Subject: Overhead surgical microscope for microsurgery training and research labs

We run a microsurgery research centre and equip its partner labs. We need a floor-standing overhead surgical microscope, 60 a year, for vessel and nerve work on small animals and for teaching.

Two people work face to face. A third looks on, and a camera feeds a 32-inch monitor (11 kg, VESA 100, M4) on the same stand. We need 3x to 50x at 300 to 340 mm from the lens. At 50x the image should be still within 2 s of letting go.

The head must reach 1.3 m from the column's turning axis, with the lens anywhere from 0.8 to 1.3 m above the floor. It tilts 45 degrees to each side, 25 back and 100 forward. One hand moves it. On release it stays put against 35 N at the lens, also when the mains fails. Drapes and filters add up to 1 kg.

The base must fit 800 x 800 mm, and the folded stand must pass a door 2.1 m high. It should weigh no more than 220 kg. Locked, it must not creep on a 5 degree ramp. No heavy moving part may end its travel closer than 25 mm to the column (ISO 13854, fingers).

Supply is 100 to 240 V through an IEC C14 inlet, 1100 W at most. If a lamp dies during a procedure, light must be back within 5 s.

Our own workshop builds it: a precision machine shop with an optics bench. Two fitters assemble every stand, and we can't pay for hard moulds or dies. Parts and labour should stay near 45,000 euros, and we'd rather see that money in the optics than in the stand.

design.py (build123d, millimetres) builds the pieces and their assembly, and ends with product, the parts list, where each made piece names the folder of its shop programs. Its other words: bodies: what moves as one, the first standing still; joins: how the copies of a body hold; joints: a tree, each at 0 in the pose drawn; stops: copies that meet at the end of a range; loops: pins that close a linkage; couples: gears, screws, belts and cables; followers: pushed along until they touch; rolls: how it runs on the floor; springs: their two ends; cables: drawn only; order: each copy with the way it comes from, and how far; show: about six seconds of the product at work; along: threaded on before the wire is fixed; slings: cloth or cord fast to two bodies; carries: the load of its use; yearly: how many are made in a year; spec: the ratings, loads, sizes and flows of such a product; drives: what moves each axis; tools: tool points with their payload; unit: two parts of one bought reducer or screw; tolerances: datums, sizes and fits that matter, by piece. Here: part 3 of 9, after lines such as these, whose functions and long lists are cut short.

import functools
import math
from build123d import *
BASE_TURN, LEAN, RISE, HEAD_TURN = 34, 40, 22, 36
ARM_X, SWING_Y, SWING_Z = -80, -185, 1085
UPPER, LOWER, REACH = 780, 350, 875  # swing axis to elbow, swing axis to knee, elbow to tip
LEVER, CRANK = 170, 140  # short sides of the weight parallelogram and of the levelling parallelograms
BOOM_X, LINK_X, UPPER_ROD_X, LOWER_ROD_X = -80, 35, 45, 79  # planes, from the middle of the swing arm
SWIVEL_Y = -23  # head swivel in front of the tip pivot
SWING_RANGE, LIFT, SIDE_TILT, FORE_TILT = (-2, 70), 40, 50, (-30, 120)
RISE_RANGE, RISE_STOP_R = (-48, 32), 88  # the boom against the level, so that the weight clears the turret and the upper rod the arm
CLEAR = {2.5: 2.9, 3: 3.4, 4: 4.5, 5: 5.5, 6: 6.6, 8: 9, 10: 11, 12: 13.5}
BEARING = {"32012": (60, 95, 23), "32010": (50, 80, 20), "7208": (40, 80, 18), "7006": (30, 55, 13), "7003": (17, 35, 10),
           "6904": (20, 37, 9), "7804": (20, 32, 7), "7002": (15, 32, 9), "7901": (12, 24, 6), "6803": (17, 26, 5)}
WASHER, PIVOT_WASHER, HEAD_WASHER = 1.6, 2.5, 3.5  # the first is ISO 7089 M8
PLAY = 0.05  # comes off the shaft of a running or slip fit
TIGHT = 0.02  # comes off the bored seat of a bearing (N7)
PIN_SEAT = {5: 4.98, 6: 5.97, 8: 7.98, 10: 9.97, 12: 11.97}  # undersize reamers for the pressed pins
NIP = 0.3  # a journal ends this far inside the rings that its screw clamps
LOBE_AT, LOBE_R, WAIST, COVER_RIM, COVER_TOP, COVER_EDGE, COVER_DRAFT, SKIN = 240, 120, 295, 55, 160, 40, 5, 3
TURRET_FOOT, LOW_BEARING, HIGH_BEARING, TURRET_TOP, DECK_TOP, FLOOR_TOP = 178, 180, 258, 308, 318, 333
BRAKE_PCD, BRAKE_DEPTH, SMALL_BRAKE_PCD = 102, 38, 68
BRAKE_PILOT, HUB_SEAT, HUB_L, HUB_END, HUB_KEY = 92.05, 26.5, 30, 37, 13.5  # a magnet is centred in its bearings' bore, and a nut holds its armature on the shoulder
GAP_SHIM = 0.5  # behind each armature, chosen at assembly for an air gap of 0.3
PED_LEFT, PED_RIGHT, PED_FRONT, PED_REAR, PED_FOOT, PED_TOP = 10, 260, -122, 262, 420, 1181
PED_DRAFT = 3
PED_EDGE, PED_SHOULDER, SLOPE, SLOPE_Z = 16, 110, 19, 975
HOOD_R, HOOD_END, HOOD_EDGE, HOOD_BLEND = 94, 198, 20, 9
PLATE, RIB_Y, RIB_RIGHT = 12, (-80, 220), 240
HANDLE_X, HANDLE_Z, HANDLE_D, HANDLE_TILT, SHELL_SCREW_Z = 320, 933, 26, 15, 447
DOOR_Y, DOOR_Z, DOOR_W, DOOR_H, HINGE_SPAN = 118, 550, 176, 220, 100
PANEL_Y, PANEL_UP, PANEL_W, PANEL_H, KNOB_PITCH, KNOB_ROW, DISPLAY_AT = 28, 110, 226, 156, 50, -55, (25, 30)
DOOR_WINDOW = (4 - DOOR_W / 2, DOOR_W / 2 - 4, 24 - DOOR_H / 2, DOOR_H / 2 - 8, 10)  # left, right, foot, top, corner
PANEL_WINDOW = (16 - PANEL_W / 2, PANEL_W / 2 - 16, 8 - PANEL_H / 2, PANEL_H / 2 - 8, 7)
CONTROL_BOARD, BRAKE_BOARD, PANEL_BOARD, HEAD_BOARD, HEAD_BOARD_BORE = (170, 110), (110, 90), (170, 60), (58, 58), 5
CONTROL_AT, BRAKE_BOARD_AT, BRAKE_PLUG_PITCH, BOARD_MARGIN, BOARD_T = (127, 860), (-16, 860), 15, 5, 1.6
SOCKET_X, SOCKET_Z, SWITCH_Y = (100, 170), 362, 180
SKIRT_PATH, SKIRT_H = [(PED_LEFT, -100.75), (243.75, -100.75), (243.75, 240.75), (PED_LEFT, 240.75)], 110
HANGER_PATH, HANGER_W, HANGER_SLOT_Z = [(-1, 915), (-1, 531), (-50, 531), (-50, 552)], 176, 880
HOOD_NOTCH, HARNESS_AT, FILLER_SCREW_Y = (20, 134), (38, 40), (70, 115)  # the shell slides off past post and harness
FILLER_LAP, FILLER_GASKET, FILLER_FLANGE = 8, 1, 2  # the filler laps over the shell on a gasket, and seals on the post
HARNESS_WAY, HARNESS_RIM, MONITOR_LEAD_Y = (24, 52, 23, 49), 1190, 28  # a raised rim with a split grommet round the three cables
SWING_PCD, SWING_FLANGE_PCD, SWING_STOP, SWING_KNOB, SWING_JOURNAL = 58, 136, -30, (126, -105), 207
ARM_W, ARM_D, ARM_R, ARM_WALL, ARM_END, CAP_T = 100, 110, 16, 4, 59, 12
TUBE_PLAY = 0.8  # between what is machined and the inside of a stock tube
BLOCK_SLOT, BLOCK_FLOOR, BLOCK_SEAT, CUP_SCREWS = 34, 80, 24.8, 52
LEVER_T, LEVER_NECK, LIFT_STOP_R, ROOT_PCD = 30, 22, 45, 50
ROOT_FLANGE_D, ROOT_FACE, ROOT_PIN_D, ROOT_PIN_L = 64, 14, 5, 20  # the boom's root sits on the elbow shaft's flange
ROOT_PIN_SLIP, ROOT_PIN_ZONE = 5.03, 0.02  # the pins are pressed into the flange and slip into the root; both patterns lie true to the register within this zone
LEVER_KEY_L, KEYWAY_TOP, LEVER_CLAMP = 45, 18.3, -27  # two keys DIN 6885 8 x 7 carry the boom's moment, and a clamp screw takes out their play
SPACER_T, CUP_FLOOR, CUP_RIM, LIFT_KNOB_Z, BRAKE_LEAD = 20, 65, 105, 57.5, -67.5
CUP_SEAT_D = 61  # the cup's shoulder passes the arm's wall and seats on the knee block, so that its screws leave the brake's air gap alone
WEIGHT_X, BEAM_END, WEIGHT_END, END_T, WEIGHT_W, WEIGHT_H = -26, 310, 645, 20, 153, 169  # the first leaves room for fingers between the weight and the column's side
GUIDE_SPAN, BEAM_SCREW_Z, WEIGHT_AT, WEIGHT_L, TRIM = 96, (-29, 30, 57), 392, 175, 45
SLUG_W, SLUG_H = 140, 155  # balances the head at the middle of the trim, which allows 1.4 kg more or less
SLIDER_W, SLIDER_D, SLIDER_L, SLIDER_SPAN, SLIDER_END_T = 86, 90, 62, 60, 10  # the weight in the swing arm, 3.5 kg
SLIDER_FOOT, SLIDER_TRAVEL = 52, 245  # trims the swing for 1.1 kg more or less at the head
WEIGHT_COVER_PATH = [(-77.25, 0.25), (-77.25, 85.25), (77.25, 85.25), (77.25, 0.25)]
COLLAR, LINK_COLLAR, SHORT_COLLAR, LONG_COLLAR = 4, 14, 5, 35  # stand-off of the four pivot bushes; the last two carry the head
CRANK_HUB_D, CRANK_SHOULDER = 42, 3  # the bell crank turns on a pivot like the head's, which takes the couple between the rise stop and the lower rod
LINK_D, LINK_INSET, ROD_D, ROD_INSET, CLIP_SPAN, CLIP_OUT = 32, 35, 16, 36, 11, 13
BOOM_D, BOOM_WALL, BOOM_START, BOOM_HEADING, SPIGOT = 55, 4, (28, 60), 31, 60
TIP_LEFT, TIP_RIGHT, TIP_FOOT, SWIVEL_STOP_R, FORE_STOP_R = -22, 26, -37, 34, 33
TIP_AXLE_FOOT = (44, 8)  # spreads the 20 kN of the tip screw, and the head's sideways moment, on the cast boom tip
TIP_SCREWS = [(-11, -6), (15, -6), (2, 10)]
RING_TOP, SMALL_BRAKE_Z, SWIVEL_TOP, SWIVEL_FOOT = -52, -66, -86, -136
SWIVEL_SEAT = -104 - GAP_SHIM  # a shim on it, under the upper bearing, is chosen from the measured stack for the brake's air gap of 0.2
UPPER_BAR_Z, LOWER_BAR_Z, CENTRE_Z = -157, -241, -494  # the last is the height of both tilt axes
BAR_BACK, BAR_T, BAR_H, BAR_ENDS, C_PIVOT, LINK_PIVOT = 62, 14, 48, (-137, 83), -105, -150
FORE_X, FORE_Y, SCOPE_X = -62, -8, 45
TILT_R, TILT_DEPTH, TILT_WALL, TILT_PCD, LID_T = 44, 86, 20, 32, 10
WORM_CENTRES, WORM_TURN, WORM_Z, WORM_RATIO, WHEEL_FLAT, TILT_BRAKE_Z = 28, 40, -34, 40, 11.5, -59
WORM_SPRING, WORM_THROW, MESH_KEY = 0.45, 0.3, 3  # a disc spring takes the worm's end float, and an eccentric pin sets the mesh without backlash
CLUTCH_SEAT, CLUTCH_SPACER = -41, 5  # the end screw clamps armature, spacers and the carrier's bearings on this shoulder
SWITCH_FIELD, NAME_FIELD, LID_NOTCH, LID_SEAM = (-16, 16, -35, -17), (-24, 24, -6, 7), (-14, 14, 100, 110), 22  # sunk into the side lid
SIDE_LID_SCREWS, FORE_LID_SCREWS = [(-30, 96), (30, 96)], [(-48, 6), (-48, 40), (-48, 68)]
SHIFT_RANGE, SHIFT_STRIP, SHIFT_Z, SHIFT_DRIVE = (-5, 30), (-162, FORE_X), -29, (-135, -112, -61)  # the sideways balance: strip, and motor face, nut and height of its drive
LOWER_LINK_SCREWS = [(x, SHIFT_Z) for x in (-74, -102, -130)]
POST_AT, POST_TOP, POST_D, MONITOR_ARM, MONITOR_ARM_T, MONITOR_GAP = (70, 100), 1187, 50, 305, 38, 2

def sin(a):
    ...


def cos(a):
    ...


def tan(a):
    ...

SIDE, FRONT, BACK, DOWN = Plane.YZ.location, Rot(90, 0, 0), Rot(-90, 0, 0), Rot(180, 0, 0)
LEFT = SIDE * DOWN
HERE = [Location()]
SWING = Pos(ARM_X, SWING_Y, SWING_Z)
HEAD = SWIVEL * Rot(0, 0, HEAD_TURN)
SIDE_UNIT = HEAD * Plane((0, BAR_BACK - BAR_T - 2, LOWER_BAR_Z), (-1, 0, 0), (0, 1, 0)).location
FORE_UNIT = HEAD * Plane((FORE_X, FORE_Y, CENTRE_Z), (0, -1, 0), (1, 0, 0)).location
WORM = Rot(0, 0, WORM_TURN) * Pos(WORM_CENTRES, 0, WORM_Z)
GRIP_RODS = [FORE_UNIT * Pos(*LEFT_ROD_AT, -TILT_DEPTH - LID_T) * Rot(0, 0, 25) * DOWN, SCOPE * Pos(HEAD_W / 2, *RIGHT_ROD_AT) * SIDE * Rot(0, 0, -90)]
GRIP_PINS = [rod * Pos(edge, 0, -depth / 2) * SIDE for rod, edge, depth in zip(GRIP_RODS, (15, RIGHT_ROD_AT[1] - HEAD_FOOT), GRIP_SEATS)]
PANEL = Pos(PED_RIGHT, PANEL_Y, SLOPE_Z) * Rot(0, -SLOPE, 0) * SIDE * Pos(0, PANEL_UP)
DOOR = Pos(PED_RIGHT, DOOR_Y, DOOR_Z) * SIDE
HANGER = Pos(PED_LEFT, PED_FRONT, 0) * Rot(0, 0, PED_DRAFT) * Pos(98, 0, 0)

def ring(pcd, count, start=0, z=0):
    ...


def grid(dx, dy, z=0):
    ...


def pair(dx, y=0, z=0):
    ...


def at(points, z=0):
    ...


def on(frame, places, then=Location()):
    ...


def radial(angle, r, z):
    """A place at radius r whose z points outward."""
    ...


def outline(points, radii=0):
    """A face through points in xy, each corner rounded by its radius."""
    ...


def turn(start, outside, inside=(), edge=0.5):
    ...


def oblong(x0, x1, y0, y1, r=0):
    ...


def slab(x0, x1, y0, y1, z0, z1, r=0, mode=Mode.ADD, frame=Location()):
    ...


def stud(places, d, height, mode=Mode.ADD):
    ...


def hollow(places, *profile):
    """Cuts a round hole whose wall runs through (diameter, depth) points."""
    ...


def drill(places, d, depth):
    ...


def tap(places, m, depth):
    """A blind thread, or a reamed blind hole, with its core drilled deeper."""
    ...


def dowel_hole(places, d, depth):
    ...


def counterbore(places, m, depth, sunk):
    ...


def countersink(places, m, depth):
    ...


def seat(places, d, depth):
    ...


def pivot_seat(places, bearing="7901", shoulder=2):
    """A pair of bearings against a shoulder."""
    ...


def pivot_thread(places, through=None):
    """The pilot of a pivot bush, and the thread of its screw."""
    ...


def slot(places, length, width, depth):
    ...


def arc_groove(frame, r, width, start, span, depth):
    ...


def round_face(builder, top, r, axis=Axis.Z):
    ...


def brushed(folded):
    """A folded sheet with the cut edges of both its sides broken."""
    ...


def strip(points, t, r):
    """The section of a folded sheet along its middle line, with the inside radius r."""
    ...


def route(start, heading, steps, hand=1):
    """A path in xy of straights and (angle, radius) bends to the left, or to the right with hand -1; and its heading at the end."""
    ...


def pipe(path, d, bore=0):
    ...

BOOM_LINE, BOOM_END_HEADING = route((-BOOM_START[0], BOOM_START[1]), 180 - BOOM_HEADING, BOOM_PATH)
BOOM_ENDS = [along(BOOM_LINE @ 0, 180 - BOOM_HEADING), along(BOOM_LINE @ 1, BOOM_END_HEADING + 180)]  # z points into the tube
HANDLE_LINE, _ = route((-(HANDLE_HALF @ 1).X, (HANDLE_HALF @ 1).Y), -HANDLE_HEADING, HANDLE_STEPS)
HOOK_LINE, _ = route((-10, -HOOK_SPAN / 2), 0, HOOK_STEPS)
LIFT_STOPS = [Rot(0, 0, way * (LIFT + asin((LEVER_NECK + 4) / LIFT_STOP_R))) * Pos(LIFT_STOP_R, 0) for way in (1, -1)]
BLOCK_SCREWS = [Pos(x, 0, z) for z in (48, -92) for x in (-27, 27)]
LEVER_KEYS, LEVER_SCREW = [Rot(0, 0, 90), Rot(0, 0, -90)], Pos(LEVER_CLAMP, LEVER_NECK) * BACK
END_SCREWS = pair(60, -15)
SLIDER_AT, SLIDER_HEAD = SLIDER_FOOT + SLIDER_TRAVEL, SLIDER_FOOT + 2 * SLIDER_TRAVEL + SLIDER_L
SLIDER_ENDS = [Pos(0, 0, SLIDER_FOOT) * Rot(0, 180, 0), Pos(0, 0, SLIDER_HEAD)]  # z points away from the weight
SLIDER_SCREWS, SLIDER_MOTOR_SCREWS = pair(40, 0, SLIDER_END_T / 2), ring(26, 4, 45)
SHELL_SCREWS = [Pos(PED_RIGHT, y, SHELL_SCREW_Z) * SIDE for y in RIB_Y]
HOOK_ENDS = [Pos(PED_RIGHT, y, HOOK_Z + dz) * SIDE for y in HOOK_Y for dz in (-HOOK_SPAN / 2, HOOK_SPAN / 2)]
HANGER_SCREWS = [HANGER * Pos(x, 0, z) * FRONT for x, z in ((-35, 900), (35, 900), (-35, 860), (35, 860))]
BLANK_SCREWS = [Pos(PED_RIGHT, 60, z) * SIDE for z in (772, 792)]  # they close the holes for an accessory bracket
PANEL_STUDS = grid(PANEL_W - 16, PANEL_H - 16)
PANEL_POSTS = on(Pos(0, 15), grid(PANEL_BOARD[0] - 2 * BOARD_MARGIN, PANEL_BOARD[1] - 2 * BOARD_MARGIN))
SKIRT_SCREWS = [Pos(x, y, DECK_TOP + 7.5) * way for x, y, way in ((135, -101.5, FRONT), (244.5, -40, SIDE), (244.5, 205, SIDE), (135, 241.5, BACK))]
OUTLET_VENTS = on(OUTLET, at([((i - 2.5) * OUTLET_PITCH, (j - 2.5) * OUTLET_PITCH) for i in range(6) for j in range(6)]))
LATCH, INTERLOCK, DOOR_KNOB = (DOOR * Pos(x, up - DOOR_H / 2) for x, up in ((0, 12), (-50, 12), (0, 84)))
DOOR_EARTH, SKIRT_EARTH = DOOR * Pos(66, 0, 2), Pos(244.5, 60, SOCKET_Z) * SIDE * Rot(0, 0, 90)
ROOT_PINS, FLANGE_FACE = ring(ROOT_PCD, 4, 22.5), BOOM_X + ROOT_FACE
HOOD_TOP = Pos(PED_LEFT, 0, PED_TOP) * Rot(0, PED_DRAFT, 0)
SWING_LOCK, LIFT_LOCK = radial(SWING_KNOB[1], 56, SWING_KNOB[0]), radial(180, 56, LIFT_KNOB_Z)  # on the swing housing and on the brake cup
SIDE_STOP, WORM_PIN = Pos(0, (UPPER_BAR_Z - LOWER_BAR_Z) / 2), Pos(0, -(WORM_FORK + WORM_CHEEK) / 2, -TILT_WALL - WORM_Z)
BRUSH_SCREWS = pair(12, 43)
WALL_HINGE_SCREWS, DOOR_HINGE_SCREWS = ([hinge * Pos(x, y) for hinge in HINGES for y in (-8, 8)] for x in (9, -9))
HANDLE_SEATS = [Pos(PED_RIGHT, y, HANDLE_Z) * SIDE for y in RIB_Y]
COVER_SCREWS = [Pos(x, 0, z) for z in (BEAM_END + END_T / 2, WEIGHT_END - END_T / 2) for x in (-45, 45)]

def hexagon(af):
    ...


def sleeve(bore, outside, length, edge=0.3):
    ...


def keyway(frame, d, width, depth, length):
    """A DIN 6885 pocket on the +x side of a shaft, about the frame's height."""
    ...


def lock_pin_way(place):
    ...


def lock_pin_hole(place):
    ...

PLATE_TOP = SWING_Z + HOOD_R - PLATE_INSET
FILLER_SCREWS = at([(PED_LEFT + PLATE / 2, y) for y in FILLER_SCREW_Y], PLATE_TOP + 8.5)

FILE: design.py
def flat_screw(z, r):
    """The thread of a set screw that bears on a motor shaft's flat, and across from it the hole of the stop finger."""
    drill([radial(0, r, z)], 3, r)
    dowel_hole([radial(180, r, z)], 3, 6)


def make_dimmer_hub():
    with BuildPart() as p:
        turn(0, [(20, 7), (8, 8.5)], [(3, 8.5)], 0.3)
        drill(on(Rot(0, 0, 90), pair(14, 0, 7)), 2.5, 7)
        flat_screw(3.5, 10)
    return p.part


def make_mirror_holder():
    with BuildPart() as p:
        turn(0, [(20, 26), (34, 57)], [(3, 10), (0, 57)], 0.3)
        slab(-2, 18, -18, 18, 31, 57, mode=Mode.SUBTRACT)
        flat_screw(4, 10)
    return p.part


def make_swing_housing():
    stop_r = 70
    with BuildPart() as p:
        turn(53, [(112, 102), (156, 114), (112, 245)], [(82, 90), (80 - TIGHT, 108), (70, 114), (42, 138), (70, 175), (80 - TIGHT, 193), (BRAKE_PILOT, 245)])
        drill(ring(SWING_FLANGE_PCD, 6, 0, 114), CLEAR[8], 12)
        tap(ring(BRAKE_PCD, 4, 45, 245), 4, 12)
        lock_pin_way(SWING_LOCK)
        first, last = (SWING_STOP - LEAN + a for a in SWING_RANGE)
        corners = [(Rot(0, 0, a) * Pos(r, side)).position for a, side, radii in ((first, -4, (20, stop_r)), ((first + last) / 2, 0, (stop_r,)), (last, 4, (stop_r, 20))) for r in radii]
        extrude(Pos(0, 0, 53) * outline(corners), 13, mode=Mode.SUBTRACT)  # the ends of this notch stop the swing
    return p.part


def make_swing_shaft():
    with BuildPart() as p:
        turn(ARM_W / 2 - 4, [(34, ARM_W / 2), (78, 76), (48, 90), (40, SWING_JOURNAL - GAP_SHIM), (25, SWING_JOURNAL + HUB_SEAT), (20, SWING_JOURNAL + HUB_END)], [(12, SWING_JOURNAL + HUB_END)])
        hollow([Pos(0, 0, ARM_W / 2 - 4) * Rot(180, 0, 0)], (17, 0), (16, 0.5), (16, 84))
        drill(ring(SWING_PCD, 6, 0, 76), 8, 26)
        dowel_hole([radial(SWING_STOP, 39, 60)], PIN_SEAT[8], 14)
        keyway(Pos(0, 0, SWING_JOURNAL + HUB_KEY), 25, 8, 4, 22)
        lock_pin_hole(radial(SWING_KNOB[1] + LEAN, 20, SWING_KNOB[0]))
    return p.part


# ---- Pedestal covers
@functools.cache
def pedestal_skin(inset, foot):
    """The hood and pedestal as one body, drawn along x."""
    left, right, end = PED_LEFT - 6, PED_RIGHT - inset, HOOD_END - inset

    def lean(x):
        return (x - PED_LEFT) * tan(PED_DRAFT) + inset / cos(PED_DRAFT)

    plan = [(left, PED_FRONT + lean(left)), (right, PED_FRONT + lean(right)), (right, PED_REAR - lean(right)), (left, PED_REAR - lean(left))]
    with BuildPart() as body:
        extrude(Pos(0, 0, foot) * outline(plan), PED_TOP + 10 - foot)
        split(bisect_by=Plane(HOOD_TOP).offset(-inset), keep=Keep.BOTTOM)
        split(bisect_by=Plane(PANEL).offset(-inset), keep=Keep.BOTTOM)
        fillet(body.edges().filter_by(lambda e: e.center().Y > 200 and e.center().Z > 1150 and abs(e.tangent_at().X) > 0.9), PED_SHOULDER - inset)
        fillet(body.edges().filter_by(Axis.Y).filter_by(lambda e: abs(e.center().Z - SLOPE_Z) < 5), 120 - inset)
        rim = body.edges().filter_by(lambda e: e.bounding_box().min.X > 150 or e.center().Z > 1150 and e.center().Y < -100)
        fillet(rim.filter_by(lambda e: e.center().Z > foot + 20 and not (e.bounding_box().size.Y > 300 and e.center().Z < 1100)), PED_EDGE - inset)
        with BuildPart():
            axis, near, far, edge = Pos(0, SWING_Y, SWING_Z) * FRONT, HOOD_R - lean(left), HOOD_R - lean(end), HOOD_EDGE - inset
            revolve(axis * outline([(left, 0), (end, 0), (end, far), (left, near)], [0, 0, edge, 0]), Axis((0, SWING_Y, SWING_Z), (1, 0, 0)), 180)
            extrude(axis * outline([(left, -near), (end, -far), (end, far), (left, near)], [0, edge, edge, 0]), 100, dir=(0, 1, 0))
        fillet(body.edges(Select.NEW).filter_by(lambda e: e.center().X > PED_LEFT), HOOD_BLEND + inset)
    return body.part


SHELL_VENTS = [Pos(PED_LEFT, PED_REAR, 0) * Rot(0, 0, -PED_DRAFT) * Pos(x, 0, z) * BACK for x in range(50, 201, 15) for z in range(700, 836, 15)]  # room air, drawn in over the supplies
SHELL_HOLES = [(on(PANEL, PANEL_STUDS) + WALL_HINGE_SCREWS, CLEAR[3], 6), (SHELL_SCREWS + HANGER_SCREWS + BLANK_SCREWS, CLEAR[4], 6), (HOOK_ENDS, CLEAR[5], 6),
               (HANDLE_SEATS, 24.5, 6), ([LATCH, INTERLOCK], 8, 6), (SHELL_VENTS + OUTLET_VENTS, 10, 6), ([Pos(*POST_AT, PED_TOP)], POST_D + 2, 12),
               ([SWING * SIDE * radial(SWING_KNOB[1], 100, SWING_KNOB[0])], 12, 20)]  # places, diameter, depth

def hood_notch():
    """The notch from the shell's rim to the post's hole."""
    return Pos(0, HOOD_NOTCH[0], PED_TOP - 15) * Solid.make_box(POST_AT[0], HOOD_NOTCH[1] - HOOD_NOTCH[0], 20)


def filler_outline(inset=0):
    """On the hood's top, from the shell's rim."""
    lap = FILLER_LAP - inset
    right, front, rear = POST_AT[0] - PED_LEFT + POST_D / 2 + 1 + lap, HOOD_NOTCH[0] - lap, HOOD_NOTCH[1] + lap
    return outline([(0, front), (right, front), (right, rear), (0, rear)], [0, 24 - inset, 24 - inset, 0])


def harness_way(grow, z0, z1, mode=Mode.ADD):
    left, right, front, rear = HARNESS_WAY
    slab(left - grow, right + grow, front - grow, rear + grow, z0, z1, 7 + grow, mode)


def make_hood_filler():
    right, face = POST_AT[0] - 0.7, PED_LEFT + PLATE
    top = PED_TOP - (right - PED_LEFT) * tan(PED_DRAFT)
    with BuildPart() as p:
        section = [(PED_LEFT, PLATE_TOP), (face + 8, PLATE_TOP), (right, top - SKIN), (right, top + 2), (PED_LEFT, PED_TOP + 2)]
        extrude(Pos(0, HOOD_NOTCH[1] - 0.7) * FRONT * outline(section), HOOD_NOTCH[1] - HOOD_NOTCH[0] - 1.4)
        extrude(HOOD_TOP * Pos(0, 0, FILLER_GASKET) * filler_outline(), FILLER_FLANGE)
        stud([Pos(*POST_AT, PED_TOP - 0.5)], POST_D + 9, POST_TOP - PED_TOP)
        harness_way(3, PED_TOP + 1.6, HARNESS_RIM)
        harness_way(0, PLATE_TOP - 10, HARNESS_RIM, Mode.SUBTRACT)
        hollow([Pos(*POST_AT, POST_TOP)], (POST_D + 0.5, 0), (POST_D + 0.5, 2), (POST_D + 3, 2), (POST_D + 3, 4.5), (POST_D + 0.5, 4.5), (POST_D + 0.5, 20))
        stud(FILLER_SCREWS, 9.2, 1, Mode.SUBTRACT)
        countersink(FILLER_SCREWS, 4, 9)
    return p.part


@functools.cache
def make_hood_gasket():  # drawn as it lies pressed
    with BuildPart() as p:
        extrude(filler_outline(0.5) - filler_outline(6.5), FILLER_GASKET)
    return p.part


@functools.cache
def make_harness_grommet():
    with BuildPart() as p:
        harness_way(-PLAY, HARNESS_RIM - 10, HARNESS_RIM)
        harness_way(4, HARNESS_RIM, HARNESS_RIM + 3)
        drill(on(Pos(*HARNESS_AT), pair(CLIP_SPAN, 0, HARNESS_RIM + 3)), 10, 13)
        drill([Pos(HARNESS_AT[0], MONITOR_LEAD_Y, HARNESS_RIM + 3)], 5, 13)
    return p.part


def make_pedestal_shell():
    with BuildPart() as p:
        add(pedestal_skin(0, PED_FOOT - 40))
        add(pedestal_skin(SKIN, PED_FOOT - 50), mode=Mode.SUBTRACT)
        split(bisect_by=Plane.YZ.offset(PED_LEFT))
        split(bisect_by=Plane.XY.offset(PED_FOOT))
        extrude([DOOR * oblong(*DOOR_WINDOW), PANEL * oblong(*PANEL_WINDOW)], 6, both=True, mode=Mode.SUBTRACT)
        add(hood_notch(), mode=Mode.SUBTRACT)
        for places, d, depth in SHELL_HOLES:
            stud([spot * Pos(0, 0, -depth) for spot in places], d, depth + 2, Mode.SUBTRACT)
    return p.part


def folded_skirt():
    with BuildPart() as p:
        extrude(Pos(0, 0, DECK_TOP) * strip(SKIRT_PATH, 1.5, 15), SKIRT_H)
        drill(SKIRT_SCREWS + [SKIRT_EARTH], CLEAR[4], 2)
        drill([Pos(x, -101.5, SOCKET_Z) * FRONT for x in SOCKET_X], 16.2, 2)
        slab(-15, 15, -11, 11, -2, 0, 0, Mode.SUBTRACT, Pos(244.5, SWITCH_Y, SOCKET_Z) * SIDE)
        slot([Pos(125, 241.5, z) * BACK for z in range(346, 413, 11)], 170, 6, 2)  # lamp air
    return p.part


def make_skirt():
    return brushed(folded_skirt())


def make_lamp_door():
    with BuildPart() as p:
        slab(-DOOR_W / 2, DOOR_W / 2 - 3, -DOOR_H / 2, DOOR_H / 2, 0, 2, 12)
        drill(on(DOOR.inverse(), DOOR_HINGE_SCREWS + [DOOR_KNOB], Pos(0, 0, 2)), CLEAR[3], 2)
        drill([DOOR.inverse() * DOOR_EARTH], CLEAR[4], 2)
    return p.part


def make_panel_plate():
    with BuildPart() as p:
        slab(-PANEL_W / 2 - 14, PANEL_W / 2 + 14, -PANEL_H / 2 - 10, PANEL_H / 2 + 4, 0, 4, 10)  # its rim frames the keypad
        countersink(on(Pos(0, 0, 4), PANEL_STUDS), 3, 4)
        drill(on(Pos(0, 0, 4), PANEL_POSTS), 3, 4)
        drill([Pos(10 + k * KNOB_PITCH, KNOB_ROW, 4) for k in (-1, 0, 1)], 8, 4)
        slab(-24, -4, 62, 68, 0, 4, 2, Mode.SUBTRACT)  # for the keypad's tail
        drill([Pos(*DISPLAY_AT, 4)], 10, 4)  # for the display's lead
    return p.part


def folded_hanger():
    with BuildPart() as p:
        extrude(Pos(0, 0, -HANGER_W / 2) * strip(HANGER_PATH, 2, 2), HANGER_W)
        for side in (-1, 1):
            slab(-3, 1, 848, 920, *sorted((side * 46, side * HANGER_W)), mode=Mode.SUBTRACT)
        drill([(HANGER * SIDE).inverse() * spot for spot in on(Location(), HANGER_SCREWS, Pos(0, 0, 2))], CLEAR[4], 2)
        slot([SIDE.inverse() * Pos(0, -2, HANGER_SLOT_Z) * FRONT], 30, 5, 2)
    return p.part


def make_hanger():
    return brushed(folded_hanger())


HANDLE_HOLES = [Pos(x, 0) * Rot(-HANDLE_TILT, 0, 0) * FRONT * Pos(0, 0, HANDLE_D / 2) for x in (-150, 150)]


def make_handle():
    with BuildPart() as p:
        pipe(HANDLE_LINE, HANDLE_D, HANDLE_D - 4)
        drill(HANDLE_HOLES, 14, HANDLE_D)
    return p.part


def make_handle_boss():
    tube = HANDLE_X - PED_RIGHT
    end = tube + HANDLE_D / 2 - 1
    with BuildPart() as p:
        turn(-SKIN, [(24, 0), (32, tube - HANDLE_D / 2), (13.9, end)])  # the spigot passes the shell and stands on the rib
        counterbore([Pos(0, 0, end)], 6, end + SKIN, end - 40)
    return p.part


def make_cable_hook():
    with BuildPart() as p:
        pipe(HOOK_LINE, 5)
    return p.part


def board(size, bore=0):
    with BuildPart() as p:
        slab(-size[0] / 2, size[0] / 2, -size[1] / 2, size[1] / 2, 0, BOARD_T, 2)
        drill(grid(size[0] - 2 * BOARD_MARGIN, size[1] - 2 * BOARD_MARGIN, BOARD_T), 3.2, BOARD_T)
        if bore:
            drill([Pos(0, 0, BOARD_T)], bore, BOARD_T)
    return p.part


def make_control_board():
    return board(CONTROL_BOARD)


def make_brake_board():
    return board(BRAKE_BOARD)


def make_panel_board():
    return board(PANEL_BOARD)


def make_head_board():  # the extender's shaft passes its middle
    return board(HEAD_BOARD, HEAD_BOARD_BORE)


# ---- Swing arm
def arm_section(inset=0):
    w, d = ARM_W / 2 - inset, ARM_D / 2 - inset
    return outline([(-w, -d), (w, -d), (w, d), (-w, d)], ARM_R - inset)


ARM_ENDS = [Pos(0, 0, UPPER), Pos(0, 0, -LOWER) * Rot(0, 180, 0)]
ARM_WIRES = [Pos(0, ARM_D / 2, -115) * BACK, Pos(-ARM_W / 2, 20, -125) * LEFT]


def make_swing_arm():
    with BuildPart() as p:
        extrude(Pos(0, 0, -LOWER - ARM_END) * (arm_section() - arm_section(ARM_WALL)), LOWER + UPPER + 2 * ARM_END)
        for end in ARM_ENDS:
            slab(-BLOCK_SLOT / 2, BLOCK_SLOT / 2, -100, BLOCK_FLOOR, -6, 0, 7, Mode.SUBTRACT, end * Pos(0, ARM_D / 2) * BACK)
            drill(on(end * Pos(0, ARM_D / 2), BLOCK_SCREWS, BACK), CLEAR[6], 6)
        for end, side in ((ARM_ENDS[0], 1), (ARM_ENDS[0], -1), (ARM_ENDS[1], 1)):
            slab(-19, 19, -19, 100, side * ARM_W / 2 - 6, side * ARM_W / 2 + 6, 19, Mode.SUBTRACT, end * SIDE)
        drill(on(ARM_ENDS[1] * SIDE, grid(CUP_SCREWS, CUP_SCREWS, ARM_W / 2)), CLEAR[6], 6)
        drill([ARM_ENDS[1] * SIDE * Pos(0, 0, ARM_W / 2)], CUP_SEAT_D + 1, 6)
        drill([ARM_ENDS[1] * LEFT * Pos(0, 0, ARM_W / 2)], 57, 6)
        drill(on(SIDE, ring(SWING_PCD, 6, 0, ARM_W / 2)), CLEAR[8], ARM_W)
        drill([SIDE * Pos(0, 0, ARM_W / 2)], 34, 6)
        drill([end * Pos(0, ARM_D / 2) * hole * BACK for end in SLIDER_ENDS for hole in SLIDER_SCREWS], CLEAR[5], 6)
        drill(ARM_WIRES, 12, 6)
    return p.part


def make_arm_sleeve():
    half = ARM_W / 2 - ARM_WALL - TUBE_PLAY / 2
    with BuildPart() as p:
        turn(-half, [(76, half)], [(36, half)])
        drill(ring(SWING_PCD, 6, 0, half), CLEAR[8], 2 * half)
        drill([radial(a, 38, 0) for a in (-90, 150)], 14, 24)
    return p.part


def make_hub_plate():
    with BuildPart() as p:
        turn(0, [(78, 13)], edge=1.5)
        counterbore(ring(SWING_PCD, 6, 0, 13), 8, 13, 9)
    return p.part


BLOCK_HALF = ARM_W / 2 - ARM_WALL - TUBE_PLAY / 2


def pivot_block(length):
    back = ARM_D / 2 - ARM_WALL  # the screws draw the block onto this wall
    slab(-BLOCK_HALF, BLOCK_HALF, TUBE_PLAY - back, back, -length, ARM_END, 12)
    slab(-BLOCK_SLOT / 2, BLOCK_SLOT / 2, -BLOCK_FLOOR, 100, -60, 60, 10, Mode.SUBTRACT, FRONT)
    seat([face * Pos(0, 0, BLOCK_HALF) for face in (SIDE, LEFT)], BEARING["7006"][1] - TIGHT, BLOCK_HALF - BLOCK_SEAT)
    drill([SIDE * Pos(0, 0, BLOCK_HALF)], 47, 2 * BLOCK_HALF)
    tap(on(Pos(0, back), BLOCK_SCREWS, BACK), 6, 15)
    tap(on(Pos(0, 0, ARM_END), END_SCREWS), 8, 18)


def make_elbow_block():
    with BuildPart() as p:
        pivot_block(104)
        slab(-70, 25, -120, -40, -50, 50, 12, Mode.SUBTRACT, SIDE)
    return p.part


def make_knee_block():  # of steel and long, it is part of the fixed weight that balances the swing
    with BuildPart() as p:
        pivot_block(205)
        drill(on(SIDE * Pos(0, 0, BLOCK_HALF), LIFT_STOPS), 8, 2 * BLOCK_HALF)
        tap(on(SIDE, grid(CUP_SCREWS, CUP_SCREWS, BLOCK_HALF)), 6, 16)
    return p.part


def cross_pin():
    drill([Pos(0, 30) * BACK], 10, 60)


def make_elbow_shaft():
    with BuildPart() as p:
        turn(FLANGE_FACE, [(ROOT_FLANGE_D - PLAY, -52), (36, -BLOCK_SEAT - 13), (30, 45.5), (24, 54)])
        drill(ring(ROOT_PCD, 8, 0, -52), 6, 14)
        dowel_hole(on(Pos(0, 0, FLANGE_FACE), ROOT_PINS, DOWN), PIN_SEAT[ROOT_PIN_D], ROOT_PIN_L / 2)
        for side in LEVER_KEYS:
            keyway(side, 30, 8, 4, LEVER_KEY_L)
        pivot_thread([Pos(0, 0, 54)])
    return p.part


def make_knee_shaft():
    journal = BRAKE_DEPTH - CUP_RIM
    with BuildPart() as p:
        turn(journal - HUB_END, [(20, journal - HUB_SEAT), (25, journal + GAP_SHIM), (36, -BLOCK_SEAT - 13), (30, 45.5)])
        cross_pin()
        keyway(Pos(0, 0, journal - HUB_KEY), 25, 8, 4, 22)
        lock_pin_hole(radial(180 + RISE - LEAN, 18, -LIFT_KNOB_Z))
    return p.part


def boom_lever_blank():
    tail = LEVER_CLAMP - 12
    with BuildPart() as p:
        extrude(outline([(tail, -LEVER_NECK), (LEVER + 18, -LEVER_NECK), (LEVER + 18, LEVER_NECK), (tail, LEVER_NECK)], [3, 18, 18, 3]), LEVER_T / 2, both=True)
        stud([Pos(0, 0, -LEVER_T / 2)], 60, LEVER_T)
        fillet(p.edges().filter_by(Axis.Z).filter_by(lambda e: 15 < abs(e.center().X) < 25), 6)
        seat([Pos(0, 0, LEVER_T / 2)], 30, LEVER_T)
        slab(tail, 0, -3.1, 3.1, -LEVER_T, LEVER_T, mode=Mode.SUBTRACT)
        drill([LEVER_SCREW], 10, 2 * LEVER_NECK)
        counterbore([LEVER_SCREW * Pos(0, 0, 8)], 10, LEVER_NECK + 8, 12)
        dowel_hole([Pos(RISE_STOP_R, 0, LEVER_T / 2)], PIN_SEAT[12], 22)
        pivot_thread([Pos(LEVER, 0, LEVER_T / 2)])
    return p.part


def make_boom_lever():
    with BuildPart() as p:
        add(boom_lever_blank())
        slab(-4, 4, -KEYWAY_TOP, KEYWAY_TOP, -LEVER_T, LEVER_T, mode=Mode.SUBTRACT)
    return p.part


def make_weight_beam():
    face, neck, outer, inner = LEVER_T / 2, LEVER_NECK, WEIGHT_X - 21, WEIGHT_X + 21
    with BuildPart() as p:
        extrude(Pos(0, 0, outer) * outline([(0, -neck), (105, -neck), (125, -42), (BEAM_END, -42), (BEAM_END, 70), (140, 70), (100, neck), (0, neck)], [0, 12, 12, 0, 0, 12, 12, 0]), face - outer)
        stud([Pos(0, 0, -face)], 60, LEVER_T)
        slab(-40, 220, -60, 90, outer - 10, -face, mode=Mode.SUBTRACT)
        slab(231, BEAM_END + 10, -60, 90, inner, face + 10, mode=Mode.SUBTRACT)  # the beam steps outward to the weight
        fillet(p.edges().filter_by(Axis.Z).filter_by(lambda e: 15 < e.center().X < 25), 10)
        seat([Pos(0, 0, face)], 30, LEVER_T)
        cross_pin()
        pivot_thread([Pos(LEVER, 0, face)])
        drill([Pos(BEAM_END, 0, WEIGHT_X) * SIDE], 32, 84)  # holds the trim motor
        tap([Pos(BEAM_END, z, WEIGHT_X) * SIDE for z in BEAM_SCREW_Z], 8, 19)
        drill([Pos(BEAM_END - 14, 0, outer) * DOWN], 5, 8)
        drill([Pos(BEAM_END - 76, 0, outer) * DOWN], 10, 10)
    return p.part


def arm_notch(z0, z1):
    slab(-BLOCK_SLOT / 2, BLOCK_SLOT / 2, 25, 80, z0, z1, 10, Mode.SUBTRACT)


def make_arm_spacer():
    with BuildPart() as p:
        extrude(arm_section(), SPACER_T)
        arm_notch(0, SPACER_T)
        drill(on(Pos(0, 0, SPACER_T), END_SCREWS), CLEAR[8], SPACER_T)
    return p.part


def make_end_weight():
    r, straight = ARM_D / 2, 49  # balances 0.5 kg on the head; milled to length for each arm
    with BuildPart() as p:
        extrude(SIDE * outline([(-r, 0), (r, 0), (r, straight + r), (-r, straight + r)], [0, 0, r, r]), ARM_W / 2, both=True)
        fillet(p.edges().filter_by(lambda e: abs(e.center().X) > ARM_W / 2 - 1 and e.center().Z > 1), 12)  # the largest rounding cutter
        counterbore(on(Pos(0, 0, 110), END_SCREWS), 8, 110, 55)
    return p.part


def make_arm_cap():
    with BuildPart() as p:
        extrude(arm_section(), CAP_T)
        round_face(p, True, 10)
        arm_notch(0, CAP_T)
        counterbore(on(Pos(0, 0, CAP_T), END_SCREWS), 8, CAP_T, CAP_T - 4)
    return p.part


def make_brake_cup():  # of steel like its cap: both are part of the fixed weight
    with BuildPart() as p:
        turn(BLOCK_SEAT + 15, [(BEARING["7006"][1] - PLAY, BLOCK_HALF), (CUP_SEAT_D, ARM_W / 2 + 0.6), (112, CUP_RIM)], [(38, CUP_FLOOR), (BRAKE_PILOT, CUP_RIM)], 1)  # its spigot enters the bearing's seat
        counterbore(grid(CUP_SCREWS, CUP_SCREWS, CUP_FLOOR), 6, 15, 7)
        tap(ring(BRAKE_PCD, 8, 0, CUP_RIM), 4, 12)
        lock_pin_way(LIFT_LOCK)
    return p.part


def make_brake_cap():
    high = 58
    with BuildPart() as p:
        turn(0, [(116, high)], [(111, 6), (88, 22), (0, high)], 0)
        round_face(p, True, 12)
        counterbore(ring(BRAKE_PCD, 4, 0, high), 4, high - 6, high - 10)
        drill(on(Location(), BRAKE_SCREWS, DOWN), 8, 5)  # room for the heads of the magnet's screws
        drill([radial(BRAKE_LEAD, 58, 15)], 8, 18)
    return p.part


# ---- Moving weights of the lift and of the swing
def end_plate():
    slab(-WEIGHT_W / 2, WEIGHT_W / 2, -WEIGHT_H / 2, WEIGHT_H / 2, 0, END_T, 16)
    inside = Pos(0, 0, END_T)
    seat(pair(GUIDE_SPAN, 0, END_T), 20, 12)
    drill(pair(GUIDE_SPAN, 0, END_T), CLEAR[10], END_T)
    seat([inside], 24 - TIGHT, 6)
    drill([inside], 20, END_T)
    drill([inside * Pos(48, -55)], 8, END_T)  # limit switch
    tap([Pos(x, way * WEIGHT_H / 2, END_T / 2) * face for way, face in ((1, BACK), (-1, FRONT)) for x in (-45, 45)], 4, 10)


def make_front_plate():
    with BuildPart() as p:
        end_plate()
        counterbore([Pos(0, -z, END_T) for z in BEAM_SCREW_Z], 8, END_T, 9)
    return p.part


def make_rear_plate():
    with BuildPart() as p:
        end_plate()
    return p.part


def make_weight_guide():
    length = WEIGHT_END - BEAM_END - 2 * END_T + 24
    with BuildPart() as p:
        stud(HERE, 20, length)
        tap([DOWN, Pos(0, 0, length)], 10, 22)
    return p.part


def make_moving_weight():
    with BuildPart() as p:
        slab(-SLUG_W / 2, SLUG_W / 2, -SLUG_H / 2, SLUG_H / 2, 0, WEIGHT_L)
        drill(pair(GUIDE_SPAN, 0, WEIGHT_L), 22, WEIGHT_L)
        drill([Pos(0, 0, WEIGHT_L)], 18, WEIGHT_L)
        seat(pair(GUIDE_SPAN, 0, WEIGHT_L) + on(DOWN, pair(GUIDE_SPAN)), 26, 25)
        seat([DOWN], 26, 31)
        tap(on(DOWN, ring(38, 3, 90)), 5, 12)
    return p.part


def folded_weight_cover():
    with BuildPart() as p:
        extrude(Pos(0, 0, BEAM_END) * strip(WEIGHT_COVER_PATH, 1.5, 16), WEIGHT_END - BEAM_END)
        drill(on(Pos(0, WEIGHT_H / 2 + 1.5), COVER_SCREWS, BACK), CLEAR[4], 2)
    return p.part


def make_weight_cover():
    return brushed(folded_weight_cover())


def slider_end():
    back = ARM_D / 2 - ARM_WALL
    slab(-44, 44, 5 - back, back, 0, SLIDER_END_T, 12)  # the motor's lead passes in front
    seat(on(DOWN, pair(SLIDER_SPAN)), 10, 4)
    countersink(pair(SLIDER_SPAN, 0, SLIDER_END_T), 5, SLIDER_END_T)
    tap(on(Pos(0, back), SLIDER_SCREWS, BACK), 5, 10)


def make_slider_foot():
    with BuildPart() as p:
        slider_end()
        seat([DOWN], 10, SLIDER_END_T)
    return p.part


def make_slider_head():
    with BuildPart() as p:
        slider_end()
        seat([Pos(0, 0, SLIDER_END_T)], 16, SLIDER_END_T)
        counterbore(on(DOWN, SLIDER_MOTOR_SCREWS), 3, SLIDER_END_T, 4)
    return p.part


def make_slider_guide():
    length = SLIDER_HEAD - SLIDER_FOOT + 8
    with BuildPart() as p:
        stud(HERE, 10, length)
        tap([DOWN, Pos(0, 0, length)], 5, 12)
    return p.part


def make_slider():
    with BuildPart() as p:
        slab(-SLIDER_W / 2, SLIDER_W / 2, -SLIDER_D / 2, SLIDER_D / 2, 0, SLIDER_L, 10)
        drill([Pos(0, 0, SLIDER_L)], 12, SLIDER_L)
        seat(pair(SLIDER_SPAN, 0, SLIDER_L) + on(DOWN, pair(SLIDER_SPAN)), 14, SLIDER_L / 2)
        seat([DOWN], 22, 20)
    return p.part


# ---- Boom and rods
def pivot_bush(collar, bearing, foot, shoulder):
    """The foot, as diameter and height, spreads the screw's load on the aluminium."""
    bore, _, width = BEARING[bearing]
    end = collar + 2 * width - NIP
    with BuildPart() as p:
        turn(-2, [(12 - PLAY / 2, 0), foot, (shoulder, collar), (bore, end)], [(8.2, end)], 0.3)
    return p.part


def make_pivot_bush():
    return pivot_bush(COLLAR, "7901", (19, COLLAR - 1.5), 15.5)


def make_link_bush():
    return pivot_bush(LINK_COLLAR, "7901", (19, LINK_COLLAR - 1.5), 15.5)


def make_short_bush():
    return pivot_bush(SHORT_COLLAR, "7002", (26, 3), 19)


def make_long_bush():
    return pivot_bush(LONG_COLLAR, "7002", (26, 3), 19)


def make_pivot_washer():
    with BuildPart() as p:
        turn(0, [(15.5, PIVOT_WASHER)], [(8.2, PIVOT_WASHER)], 0.3)
    return p.part


def make_head_washer():
    with BuildPart() as p:
        turn(0, [(19, HEAD_WASHER)], [(8.2, HEAD_WASHER)], 0.3)
    return p.part


def make_link_tube():
    with BuildPart() as p:
        turn(LINK_INSET, [(LINK_D, LOWER + UPPER - LINK_INSET)], [(LINK_D - 4, LOWER + UPPER - LINK_INSET)], 0)
        drill([Pos(0, LINK_D / 2, z) * BACK for z in (LINK_INSET + 22, LOWER + UPPER - LINK_INSET - 22)], 8, LINK_D)
    return p.part


def make_link_eye():
    with BuildPart() as p:
        turn(-70, [(46, 80)], [(0, LINK_INSET), (LINK_D + PLAY, 80)], 1)
        for side in (-1, 1):
            slab(*sorted((side * 18, side * 30)), -30, 30, -70, 80, mode=Mode.SUBTRACT)
        seat([SIDE * Pos(0, 0, 18)], 24 - TIGHT, 24)
        drill([SIDE * Pos(0, 0, 18)], 20, 36)
        drill([Pos(0, 23, LINK_INSET + 22) * BACK], 8, 46)
    return p.part


def levelling_rod(centres):
    with BuildPart() as p:
        turn(ROD_INSET, [(ROD_D, centres - ROD_INSET)], [(8, centres - ROD_INSET)], 0)
        tap([Pos(0, 0, ROD_INSET) * DOWN, Pos(0, 0, centres - ROD_INSET)], 12, 24)
    return p.part


def make_lower_rod():
    return levelling_rod(UPPER)


def make_upper_rod():
    return levelling_rod(REACH)


def make_bell_crank():
    low, high = -RISE_RANGE[1], -RISE_RANGE[0]
    hub, top = CRANK_HUB_D / 2 + 2, CRANK_SHOULDER + 2 * BEARING["7002"][2]
    with BuildPart() as p:
        horn, heel = ((Rot(0, 0, a) * Pos(RISE_STOP_R + 22, 0)).position for a in (low - 11, high + 6))
        extrude(outline([(-hub, -hub), (hub, -hub), horn, (RISE_STOP_R + 20, -17), (CRANK + 17, -17), (CRANK + 17, 17), (RISE_STOP_R + 20, 17), (RISE_STOP_R + 8, 58), heel, (17, heel.Y), (17, CRANK + 17), (-17, CRANK + 17)],
                        [hub, 20, 16, 12, 16, 16, 12, 60, 16, 12, 16, 16]), BAR_T)
        stud(HERE, CRANK_HUB_D, top)
        pivot_seat([Pos(0, 0, top)], "7002", CRANK_SHOULDER)
        pivot_thread([Pos(CRANK, 0, BAR_T), Pos(0, CRANK) * DOWN], BAR_T)
        arc_groove(DOWN, RISE_STOP_R, 12.1, -high, high - low, 8)  # its ends stop the boom
    return p.part


BOOM_PINS = [end * Pos(0, 0, SPIGOT / 2) * BACK for end in BOOM_ENDS]


def make_boom():
    with BuildPart() as p:
        pipe(BOOM_LINE, BOOM_D, BOOM_D - 2 * BOOM_WALL)
        drill(on(Location(), BOOM_PINS, Pos(0, 0, BOOM_D / 2)), 8, BOOM_D)
    return p.part


def boom_fitting(end, bends, hand, hub, hub_d, nose, stock):
    """A cast elbow from one end of the boom's tube to a hub, with the spigot that goes into the tube."""
    half, heading = BOOM_D / 2 + 3, math.degrees(math.atan2(*reversed(tuple(Plane(end).z_dir)[:2]))) + 180
    with BuildPart() as p:
        pipe(route(end.position, heading, bends, hand)[0], BOOM_D + 1)
        r, top = hub_d / 2, half + stock
        add(hub * Solid.revolve(Plane.XZ * outline([(0, -half), (r - 1, -half), (r, 0), (r - top / half, top), (0, top)], [0, nose, 0, 0, 0]), 360, Axis.Z))
        fillet(p.edges(Select.NEW), 3)
        if stock:
            add(end * Solid.revolve(Plane.XZ * outline([(0, 0), (BOOM_D / 2 + 0.5, 0), (BOOM_D / 2 - 1, SPIGOT + 2), (0, SPIGOT + 4)]), 360, Axis.Z))
        else:
            stud([end], BOOM_D - 2 * BOOM_WALL - 0.5, SPIGOT)  # the glue fills the gap to the drawn bore
    return p.part


def root_casting(stock=0):
    top = BOOM_D / 2 + 3 + stock
    with BuildPart() as p:
        add(boom_fitting(BOOM_ENDS[0], (2, (62, 59)), -1, Location(), 76, 6, stock))
        revolve(Plane.XZ * outline([(0, top), (29.5, top), (28.5, 16), (17, 16), (15.5, 1), (0, 1)], [0, 0, 3, 3, 4, 0]), Axis.Z, mode=Mode.SUBTRACT)  # cored
    return p.part


def tip_casting(stock=0):
    return boom_fitting(BOOM_ENDS[1], (35, (81, 55), 52), 1, Pos(-REACH, 0), 64, 20, stock)


def make_boom_root():
    half = BOOM_D / 2 + 3
    with BuildPart() as p:
        add(root_casting())
        slab(-60, 60, -60, 60, half - 2, half, mode=Mode.SUBTRACT)
        seat([Pos(0, 0, half - 2)], ROOT_FLANGE_D, half - 2 - ROOT_FACE)
        counterbore(on(DOWN, ring(ROOT_PCD, 8, 0, half)), 6, 50, half - 14)
        dowel_hole(on(Pos(0, 0, ROOT_FACE), ROOT_PINS), ROOT_PIN_SLIP, ROOT_PIN_L / 2 + 0.5)
        drill([BOOM_PINS[0] * Pos(0, 0, 30)], 8, 60)
    return p.part


def make_boom_tip():
    half = BOOM_D / 2 + 3
    with BuildPart() as p:
        add(tip_casting())
        slab(-REACH - 50, -REACH + 50, -50, 50, half - 0.5, half, mode=Mode.SUBTRACT)
        tap([Pos(-REACH, 0, half - 0.5)], 10, 27)
        seat([Pos(-REACH, 0, half - 0.5)], 20, 6.5)
        drill([BOOM_PINS[1] * Pos(0, 0, 30)], 8, 60)
    return p.part


def make_tip_axle():
    hub = BOOM_X + BOOM_D / 2 + 2.5
    with BuildPart() as p:
        turn(hub - 6, [(20 - PLAY / 2, hub), (TIP_AXLE_FOOT[0], hub + TIP_AXLE_FOOT[1]), (25, TIP_LEFT), (20, TIP_RIGHT - NIP)], [(10.5, TIP_RIGHT - NIP)])
    return p.part


def make_tip_spacer():  # between the inner rings
    with BuildPart() as p:
        turn(TIP_LEFT + 9, [(25, TIP_RIGHT - 9)], [(20 + 2 * PLAY, TIP_RIGHT - 9)])
    return p.part


def make_tip_washer():
    with BuildPart() as p:
        turn(0, [(25, 3)], [(10.5, 3)])
    return p.part


def make_tip_link():
    with BuildPart() as p:
        extrude(Pos(0, 0, TIP_LEFT) * outline([(-30, TIP_FOOT), (30, TIP_FOOT), (30, CRANK + 30), (-30, CRANK + 30)], [7, 7, 20, 20]), TIP_RIGHT - TIP_LEFT)
        round_face(p, True, 6)
        round_face(p, False, 6)
        seat([Pos(0, 0, TIP_RIGHT), Pos(0, 0, TIP_LEFT) * DOWN], 37 - TIGHT, 9)
        drill([Pos(0, 0, TIP_RIGHT)], 31, TIP_RIGHT - TIP_LEFT)
        extrude(Pos(0, 0, TIP_RIGHT) * (oblong(-23, 23, TIP_FOOT + 7, CRANK + 23, 13) - oblong(-20, 20, TIP_FOOT + 10, CRANK + 20, 10)), -0.6, mode=Mode.SUBTRACT)  # the seam round its side
        pivot_thread([Pos(0, CRANK, TIP_RIGHT)])
        slab(-20, 20, 28, CRANK - 16, TIP_LEFT, TIP_RIGHT - 10, 10, Mode.SUBTRACT)
        tap([Pos(y, TIP_FOOT, x) * FRONT for x, y in TIP_SCREWS], 6, 13)
    return p.part


# ---- Head swivel and suspension
SWIVEL_SCREWS = at([(x, y - SWIVEL_Y) for x, y in TIP_SCREWS])

SWIVEL_KEY = SMALL_BRAKE_Z - 14


def make_swivel_spindle():
    with BuildPart() as p:
        turn(-129, [(17, SMALL_BRAKE_Z - 2), (22, RING_TOP + 1), (88, TIP_FOOT)], [(8, TIP_FOOT)])
        counterbore(on(Pos(0, 0, RING_TOP + 1), SWIVEL_SCREWS, DOWN), 6, 14, 7)
        dowel_hole([Pos(0, -SWIVEL_STOP_R, RING_TOP + 1) * DOWN], PIN_SEAT[6], 10)
        keyway(Pos(0, 0, SWIVEL_KEY), 17, 5, 3, 18)
    return p.part


def make_swivel_ring():
    with BuildPart() as p:
        turn(SWIVEL_TOP - 2, [(98, SWIVEL_TOP + 2), (92, RING_TOP - 9), (98, RING_TOP)], [(86, SWIVEL_TOP), (61, SMALL_BRAKE_Z), (78, RING_TOP)])
        drill(ring(SMALL_BRAKE_PCD, 4, 45, SMALL_BRAKE_Z), CLEAR[4], 22)
        drill([radial(90, 49, RING_TOP - 5)], PIN_SEAT[6], 13)
        drill([radial(180, 46, SMALL_BRAKE_Z - 8)], 5, 18)  # brake leads
    return p.part


SWIVEL_FIXINGS = [radial(a, 43 - PLAY / 2, SWIVEL_FOOT + 7) for a in (0, 90, 180)]


def make_swivel_housing():
    with BuildPart() as p:
        turn(SWIVEL_FOOT, [(86 - PLAY, SWIVEL_TOP)], [(60, SWIVEL_FOOT + 14), (35 - TIGHT, -112), (29, SWIVEL_SEAT), (35 - TIGHT, -94), (61, SWIVEL_TOP)])
        tap(ring(SMALL_BRAKE_PCD, 4, 45, SWIVEL_TOP), 4, 13)
        countersink(SWIVEL_FIXINGS, 4, 16)
    return p.part


def side_outline(inset=0):
    r, top = TILT_R - inset, SWIVEL_FOOT - LOWER_BAR_Z - 3.4 * inset
    return outline([(-r, -r), (r, -r), (r, top), (-r, top)], [r, r, 10 if inset else 3, 10 if inset else 3])


def fore_outline(inset=0):
    r, back, end = TILT_R - inset, BAR_BACK - BAR_T - FORE_Y - 3.4 * inset, 78 - inset
    corner = r / cos(57.5)
    points = [(-back, end), (-back, (back * sin(43) - r) / cos(43) if not inset else -r), (corner * cos(-32.5), corner * sin(-32.5)), ((r - end * sin(25)) / cos(25), end)]
    if inset:
        return outline([(-r, end), (-r, -r), (corner * cos(-32.5), corner * sin(-32.5)), points[3]], [10, r, r, 10])
    points.insert(2, (-r * tan(21.5), -r))
    return outline(points, [3, 10, r, r, 10])


def tilt_housing(shape, screws):
    extrude(shape(), -TILT_DEPTH)
    extrude(Pos(0, 0, -TILT_WALL) * shape(5), -TILT_DEPTH, mode=Mode.SUBTRACT)
    seat([Location(), Pos(0, 0, -TILT_WALL) * DOWN], 32 - TIGHT, 7)
    hollow([WORM * WORM_PIN * Pos(0, -WORM_THROW) * DOWN], (9, 0), (9, 2), (6, 2), (6, TILT_WALL))
    drill(HERE, 28, TILT_WALL)
    tap([MOTOR_SCREWS[k] * Pos(0, 0, -TILT_WALL) * DOWN for k in (0, 1)], 4, 10)
    tap(on(Pos(0, 0, -TILT_DEPTH), at(screws), DOWN), 4, 11)


MOTOR_SCREWS = [Rot(0, 0, WORM_TURN) * Pos(WORM_CENTRES - 17, y) for y in (31, 43)]


def make_side_housing():
    top, axis = SWIVEL_FOOT - LOWER_BAR_Z, 2 + BAR_T - BAR_BACK
    with BuildPart() as p:
        tilt_housing(side_outline, SIDE_LID_SCREWS)
        stud([Pos(0, top, axis) * BACK], 60 - PLAY, 13.5)
        drill([Pos(0, top + 13.5, axis) * BACK], 38, 13.5)
        drill([SIDE_UNIT.inverse() * HEAD * spot * Pos(0, 0, -12) for spot in SWIVEL_FIXINGS], 4, 14)
        pivot_thread([Pos(0, UPPER_BAR_Z - LOWER_BAR_Z)], TILT_WALL)
        dowel_hole([SIDE_STOP], PIN_SEAT[6], 9)  # both bars meet this pin at either end of the tilt
        drill([Pos(TILT_R, 76, -40) * SIDE], 12, 8)  # cable way
    return p.part


def make_fore_housing():
    with BuildPart() as p:
        tilt_housing(fore_outline, FORE_LID_SCREWS)
        tap([Pos(FORE_Y + BAR_T - BAR_BACK, -z, x - FORE_X) * LEFT for x, z in LOWER_LINK_SCREWS], 5, 12)
        dowel_hole([Pos(FORE_Y + BAR_T - BAR_BACK, -SHIFT_DRIVE[2], SHIFT_DRIVE[1] - FORE_X) * LEFT], 10, 10)
        arc_groove(Location(), FORE_STOP_R, 6.1, 90 + FORE_TILT[0], FORE_TILT[1] - FORE_TILT[0], 6)  # its ends stop the tilt
        drill([Pos(-12, 78, -60) * BACK], 10, 7)  # cable way
    return p.part


def tilt_lid(builder, shape, screws):
    extrude(Pos(0, 0, -TILT_DEPTH) * shape(), -LID_T)
    round_face(builder, False, 2)
    drill([Pos(0, 0, -TILT_DEPTH)], 30, 7.5)
    counterbore(on(Pos(0, 0, -TILT_DEPTH - LID_T), BRUSH_SCREWS, DOWN), 3, LID_T, 4)
    counterbore(on(Pos(0, 0, -TILT_DEPTH - LID_T), at(screws), DOWN), 4, LID_T, 5)


def make_side_lid():
    face = -TILT_DEPTH - LID_T
    with BuildPart() as p:
        tilt_lid(p, side_outline, SIDE_LID_SCREWS)
        for field in (SWITCH_FIELD, NAME_FIELD, (3 - TILT_R, TILT_R - 3, LID_SEAM, LID_SEAM + 3.2)):
            slab(*field, face, face + 1, 1.6, Mode.SUBTRACT)
        slab(*LID_NOTCH, face, face + 4, 2, Mode.SUBTRACT)
        drill([Pos(0, -26, face) * DOWN], 8, LID_T)  # balance switch
    return p.part


def make_fore_lid():
    with BuildPart() as p:
        tilt_lid(p, fore_outline, FORE_LID_SCREWS)
        seat([FORE_UNIT.inverse() * GRIP_RODS[0]], 14, LID_T)
        dowel_hole([FORE_UNIT.inverse() * GRIP_PINS[0] * Pos(0, 0, 1)], 4, 27)
    return p.part


def make_tilt_shaft():
    end = TILT_BRAKE_Z - 28 + NIP
    with BuildPart() as p:
        turn(end, [(17 - PLAY / 2, CLUTCH_SEAT), (18.8, -27), (20, 0), (23.5, 1), (44 - PLAY, 8)], edge=0.3)
        drill(ring(TILT_PCD, 4, 45, 8), 5, 7)
        tap([Pos(0, 0, end) * DOWN], 5, 12)
        slot([Pos(8.5, 0, TILT_BRAKE_Z - 21) * SIDE * Rot(0, 0, 90)], 30, 5, 3)
    return p.part


def make_clutch_carrier():
    with BuildPart() as p:
        turn(TILT_BRAKE_Z + 2, [(32 - PLAY, TILT_BRAKE_Z + 4), (76, -49), (34, WORM_Z - 5), (26.08, -27.2)], [(26 - TIGHT / 2, CLUTCH_SEAT), (22, CLUTCH_SEAT + 0.5), (19.5, -27.2)])
        slab(WHEEL_FLAT, 16, -16, 16, WORM_Z - 5, -27, mode=Mode.SUBTRACT)  # drives the worm wheel
        drill(ring(SMALL_BRAKE_PCD, 4, 45, -49), 4, 6)
    return p.part


def make_clutch_spacer():  # faced at assembly for an air gap of 0.2
    return sleeve(17.05, 20, CLUTCH_SPACER, 0.2)


def mesh_pin_blank():
    with BuildPart() as p:
        turn(0, [(8, 2), (6 - PLAY / 2, TILT_WALL - 1)], edge=0.3)
        stud([Pos(0, WORM_THROW, -5)], 3 - PLAY / 2, 5)
        drill([Pos(0, 0, TILT_WALL - 1)], MESH_KEY, 6)
    return p.part


def make_mesh_pin():  # turned from outside by a hexagon key before the motor block's screws are tightened
    with BuildPart() as p:
        add(mesh_pin_blank())
        extrude(Pos(0, 0, TILT_WALL - 1) * hexagon(MESH_KEY + 0.04), -4, mode=Mode.SUBTRACT)
    return p.part


def make_shaft_washer():
    with BuildPart() as p:
        turn(0, [(24, 2)], [(CLEAR[5], 2)], 0.3)
    return p.part
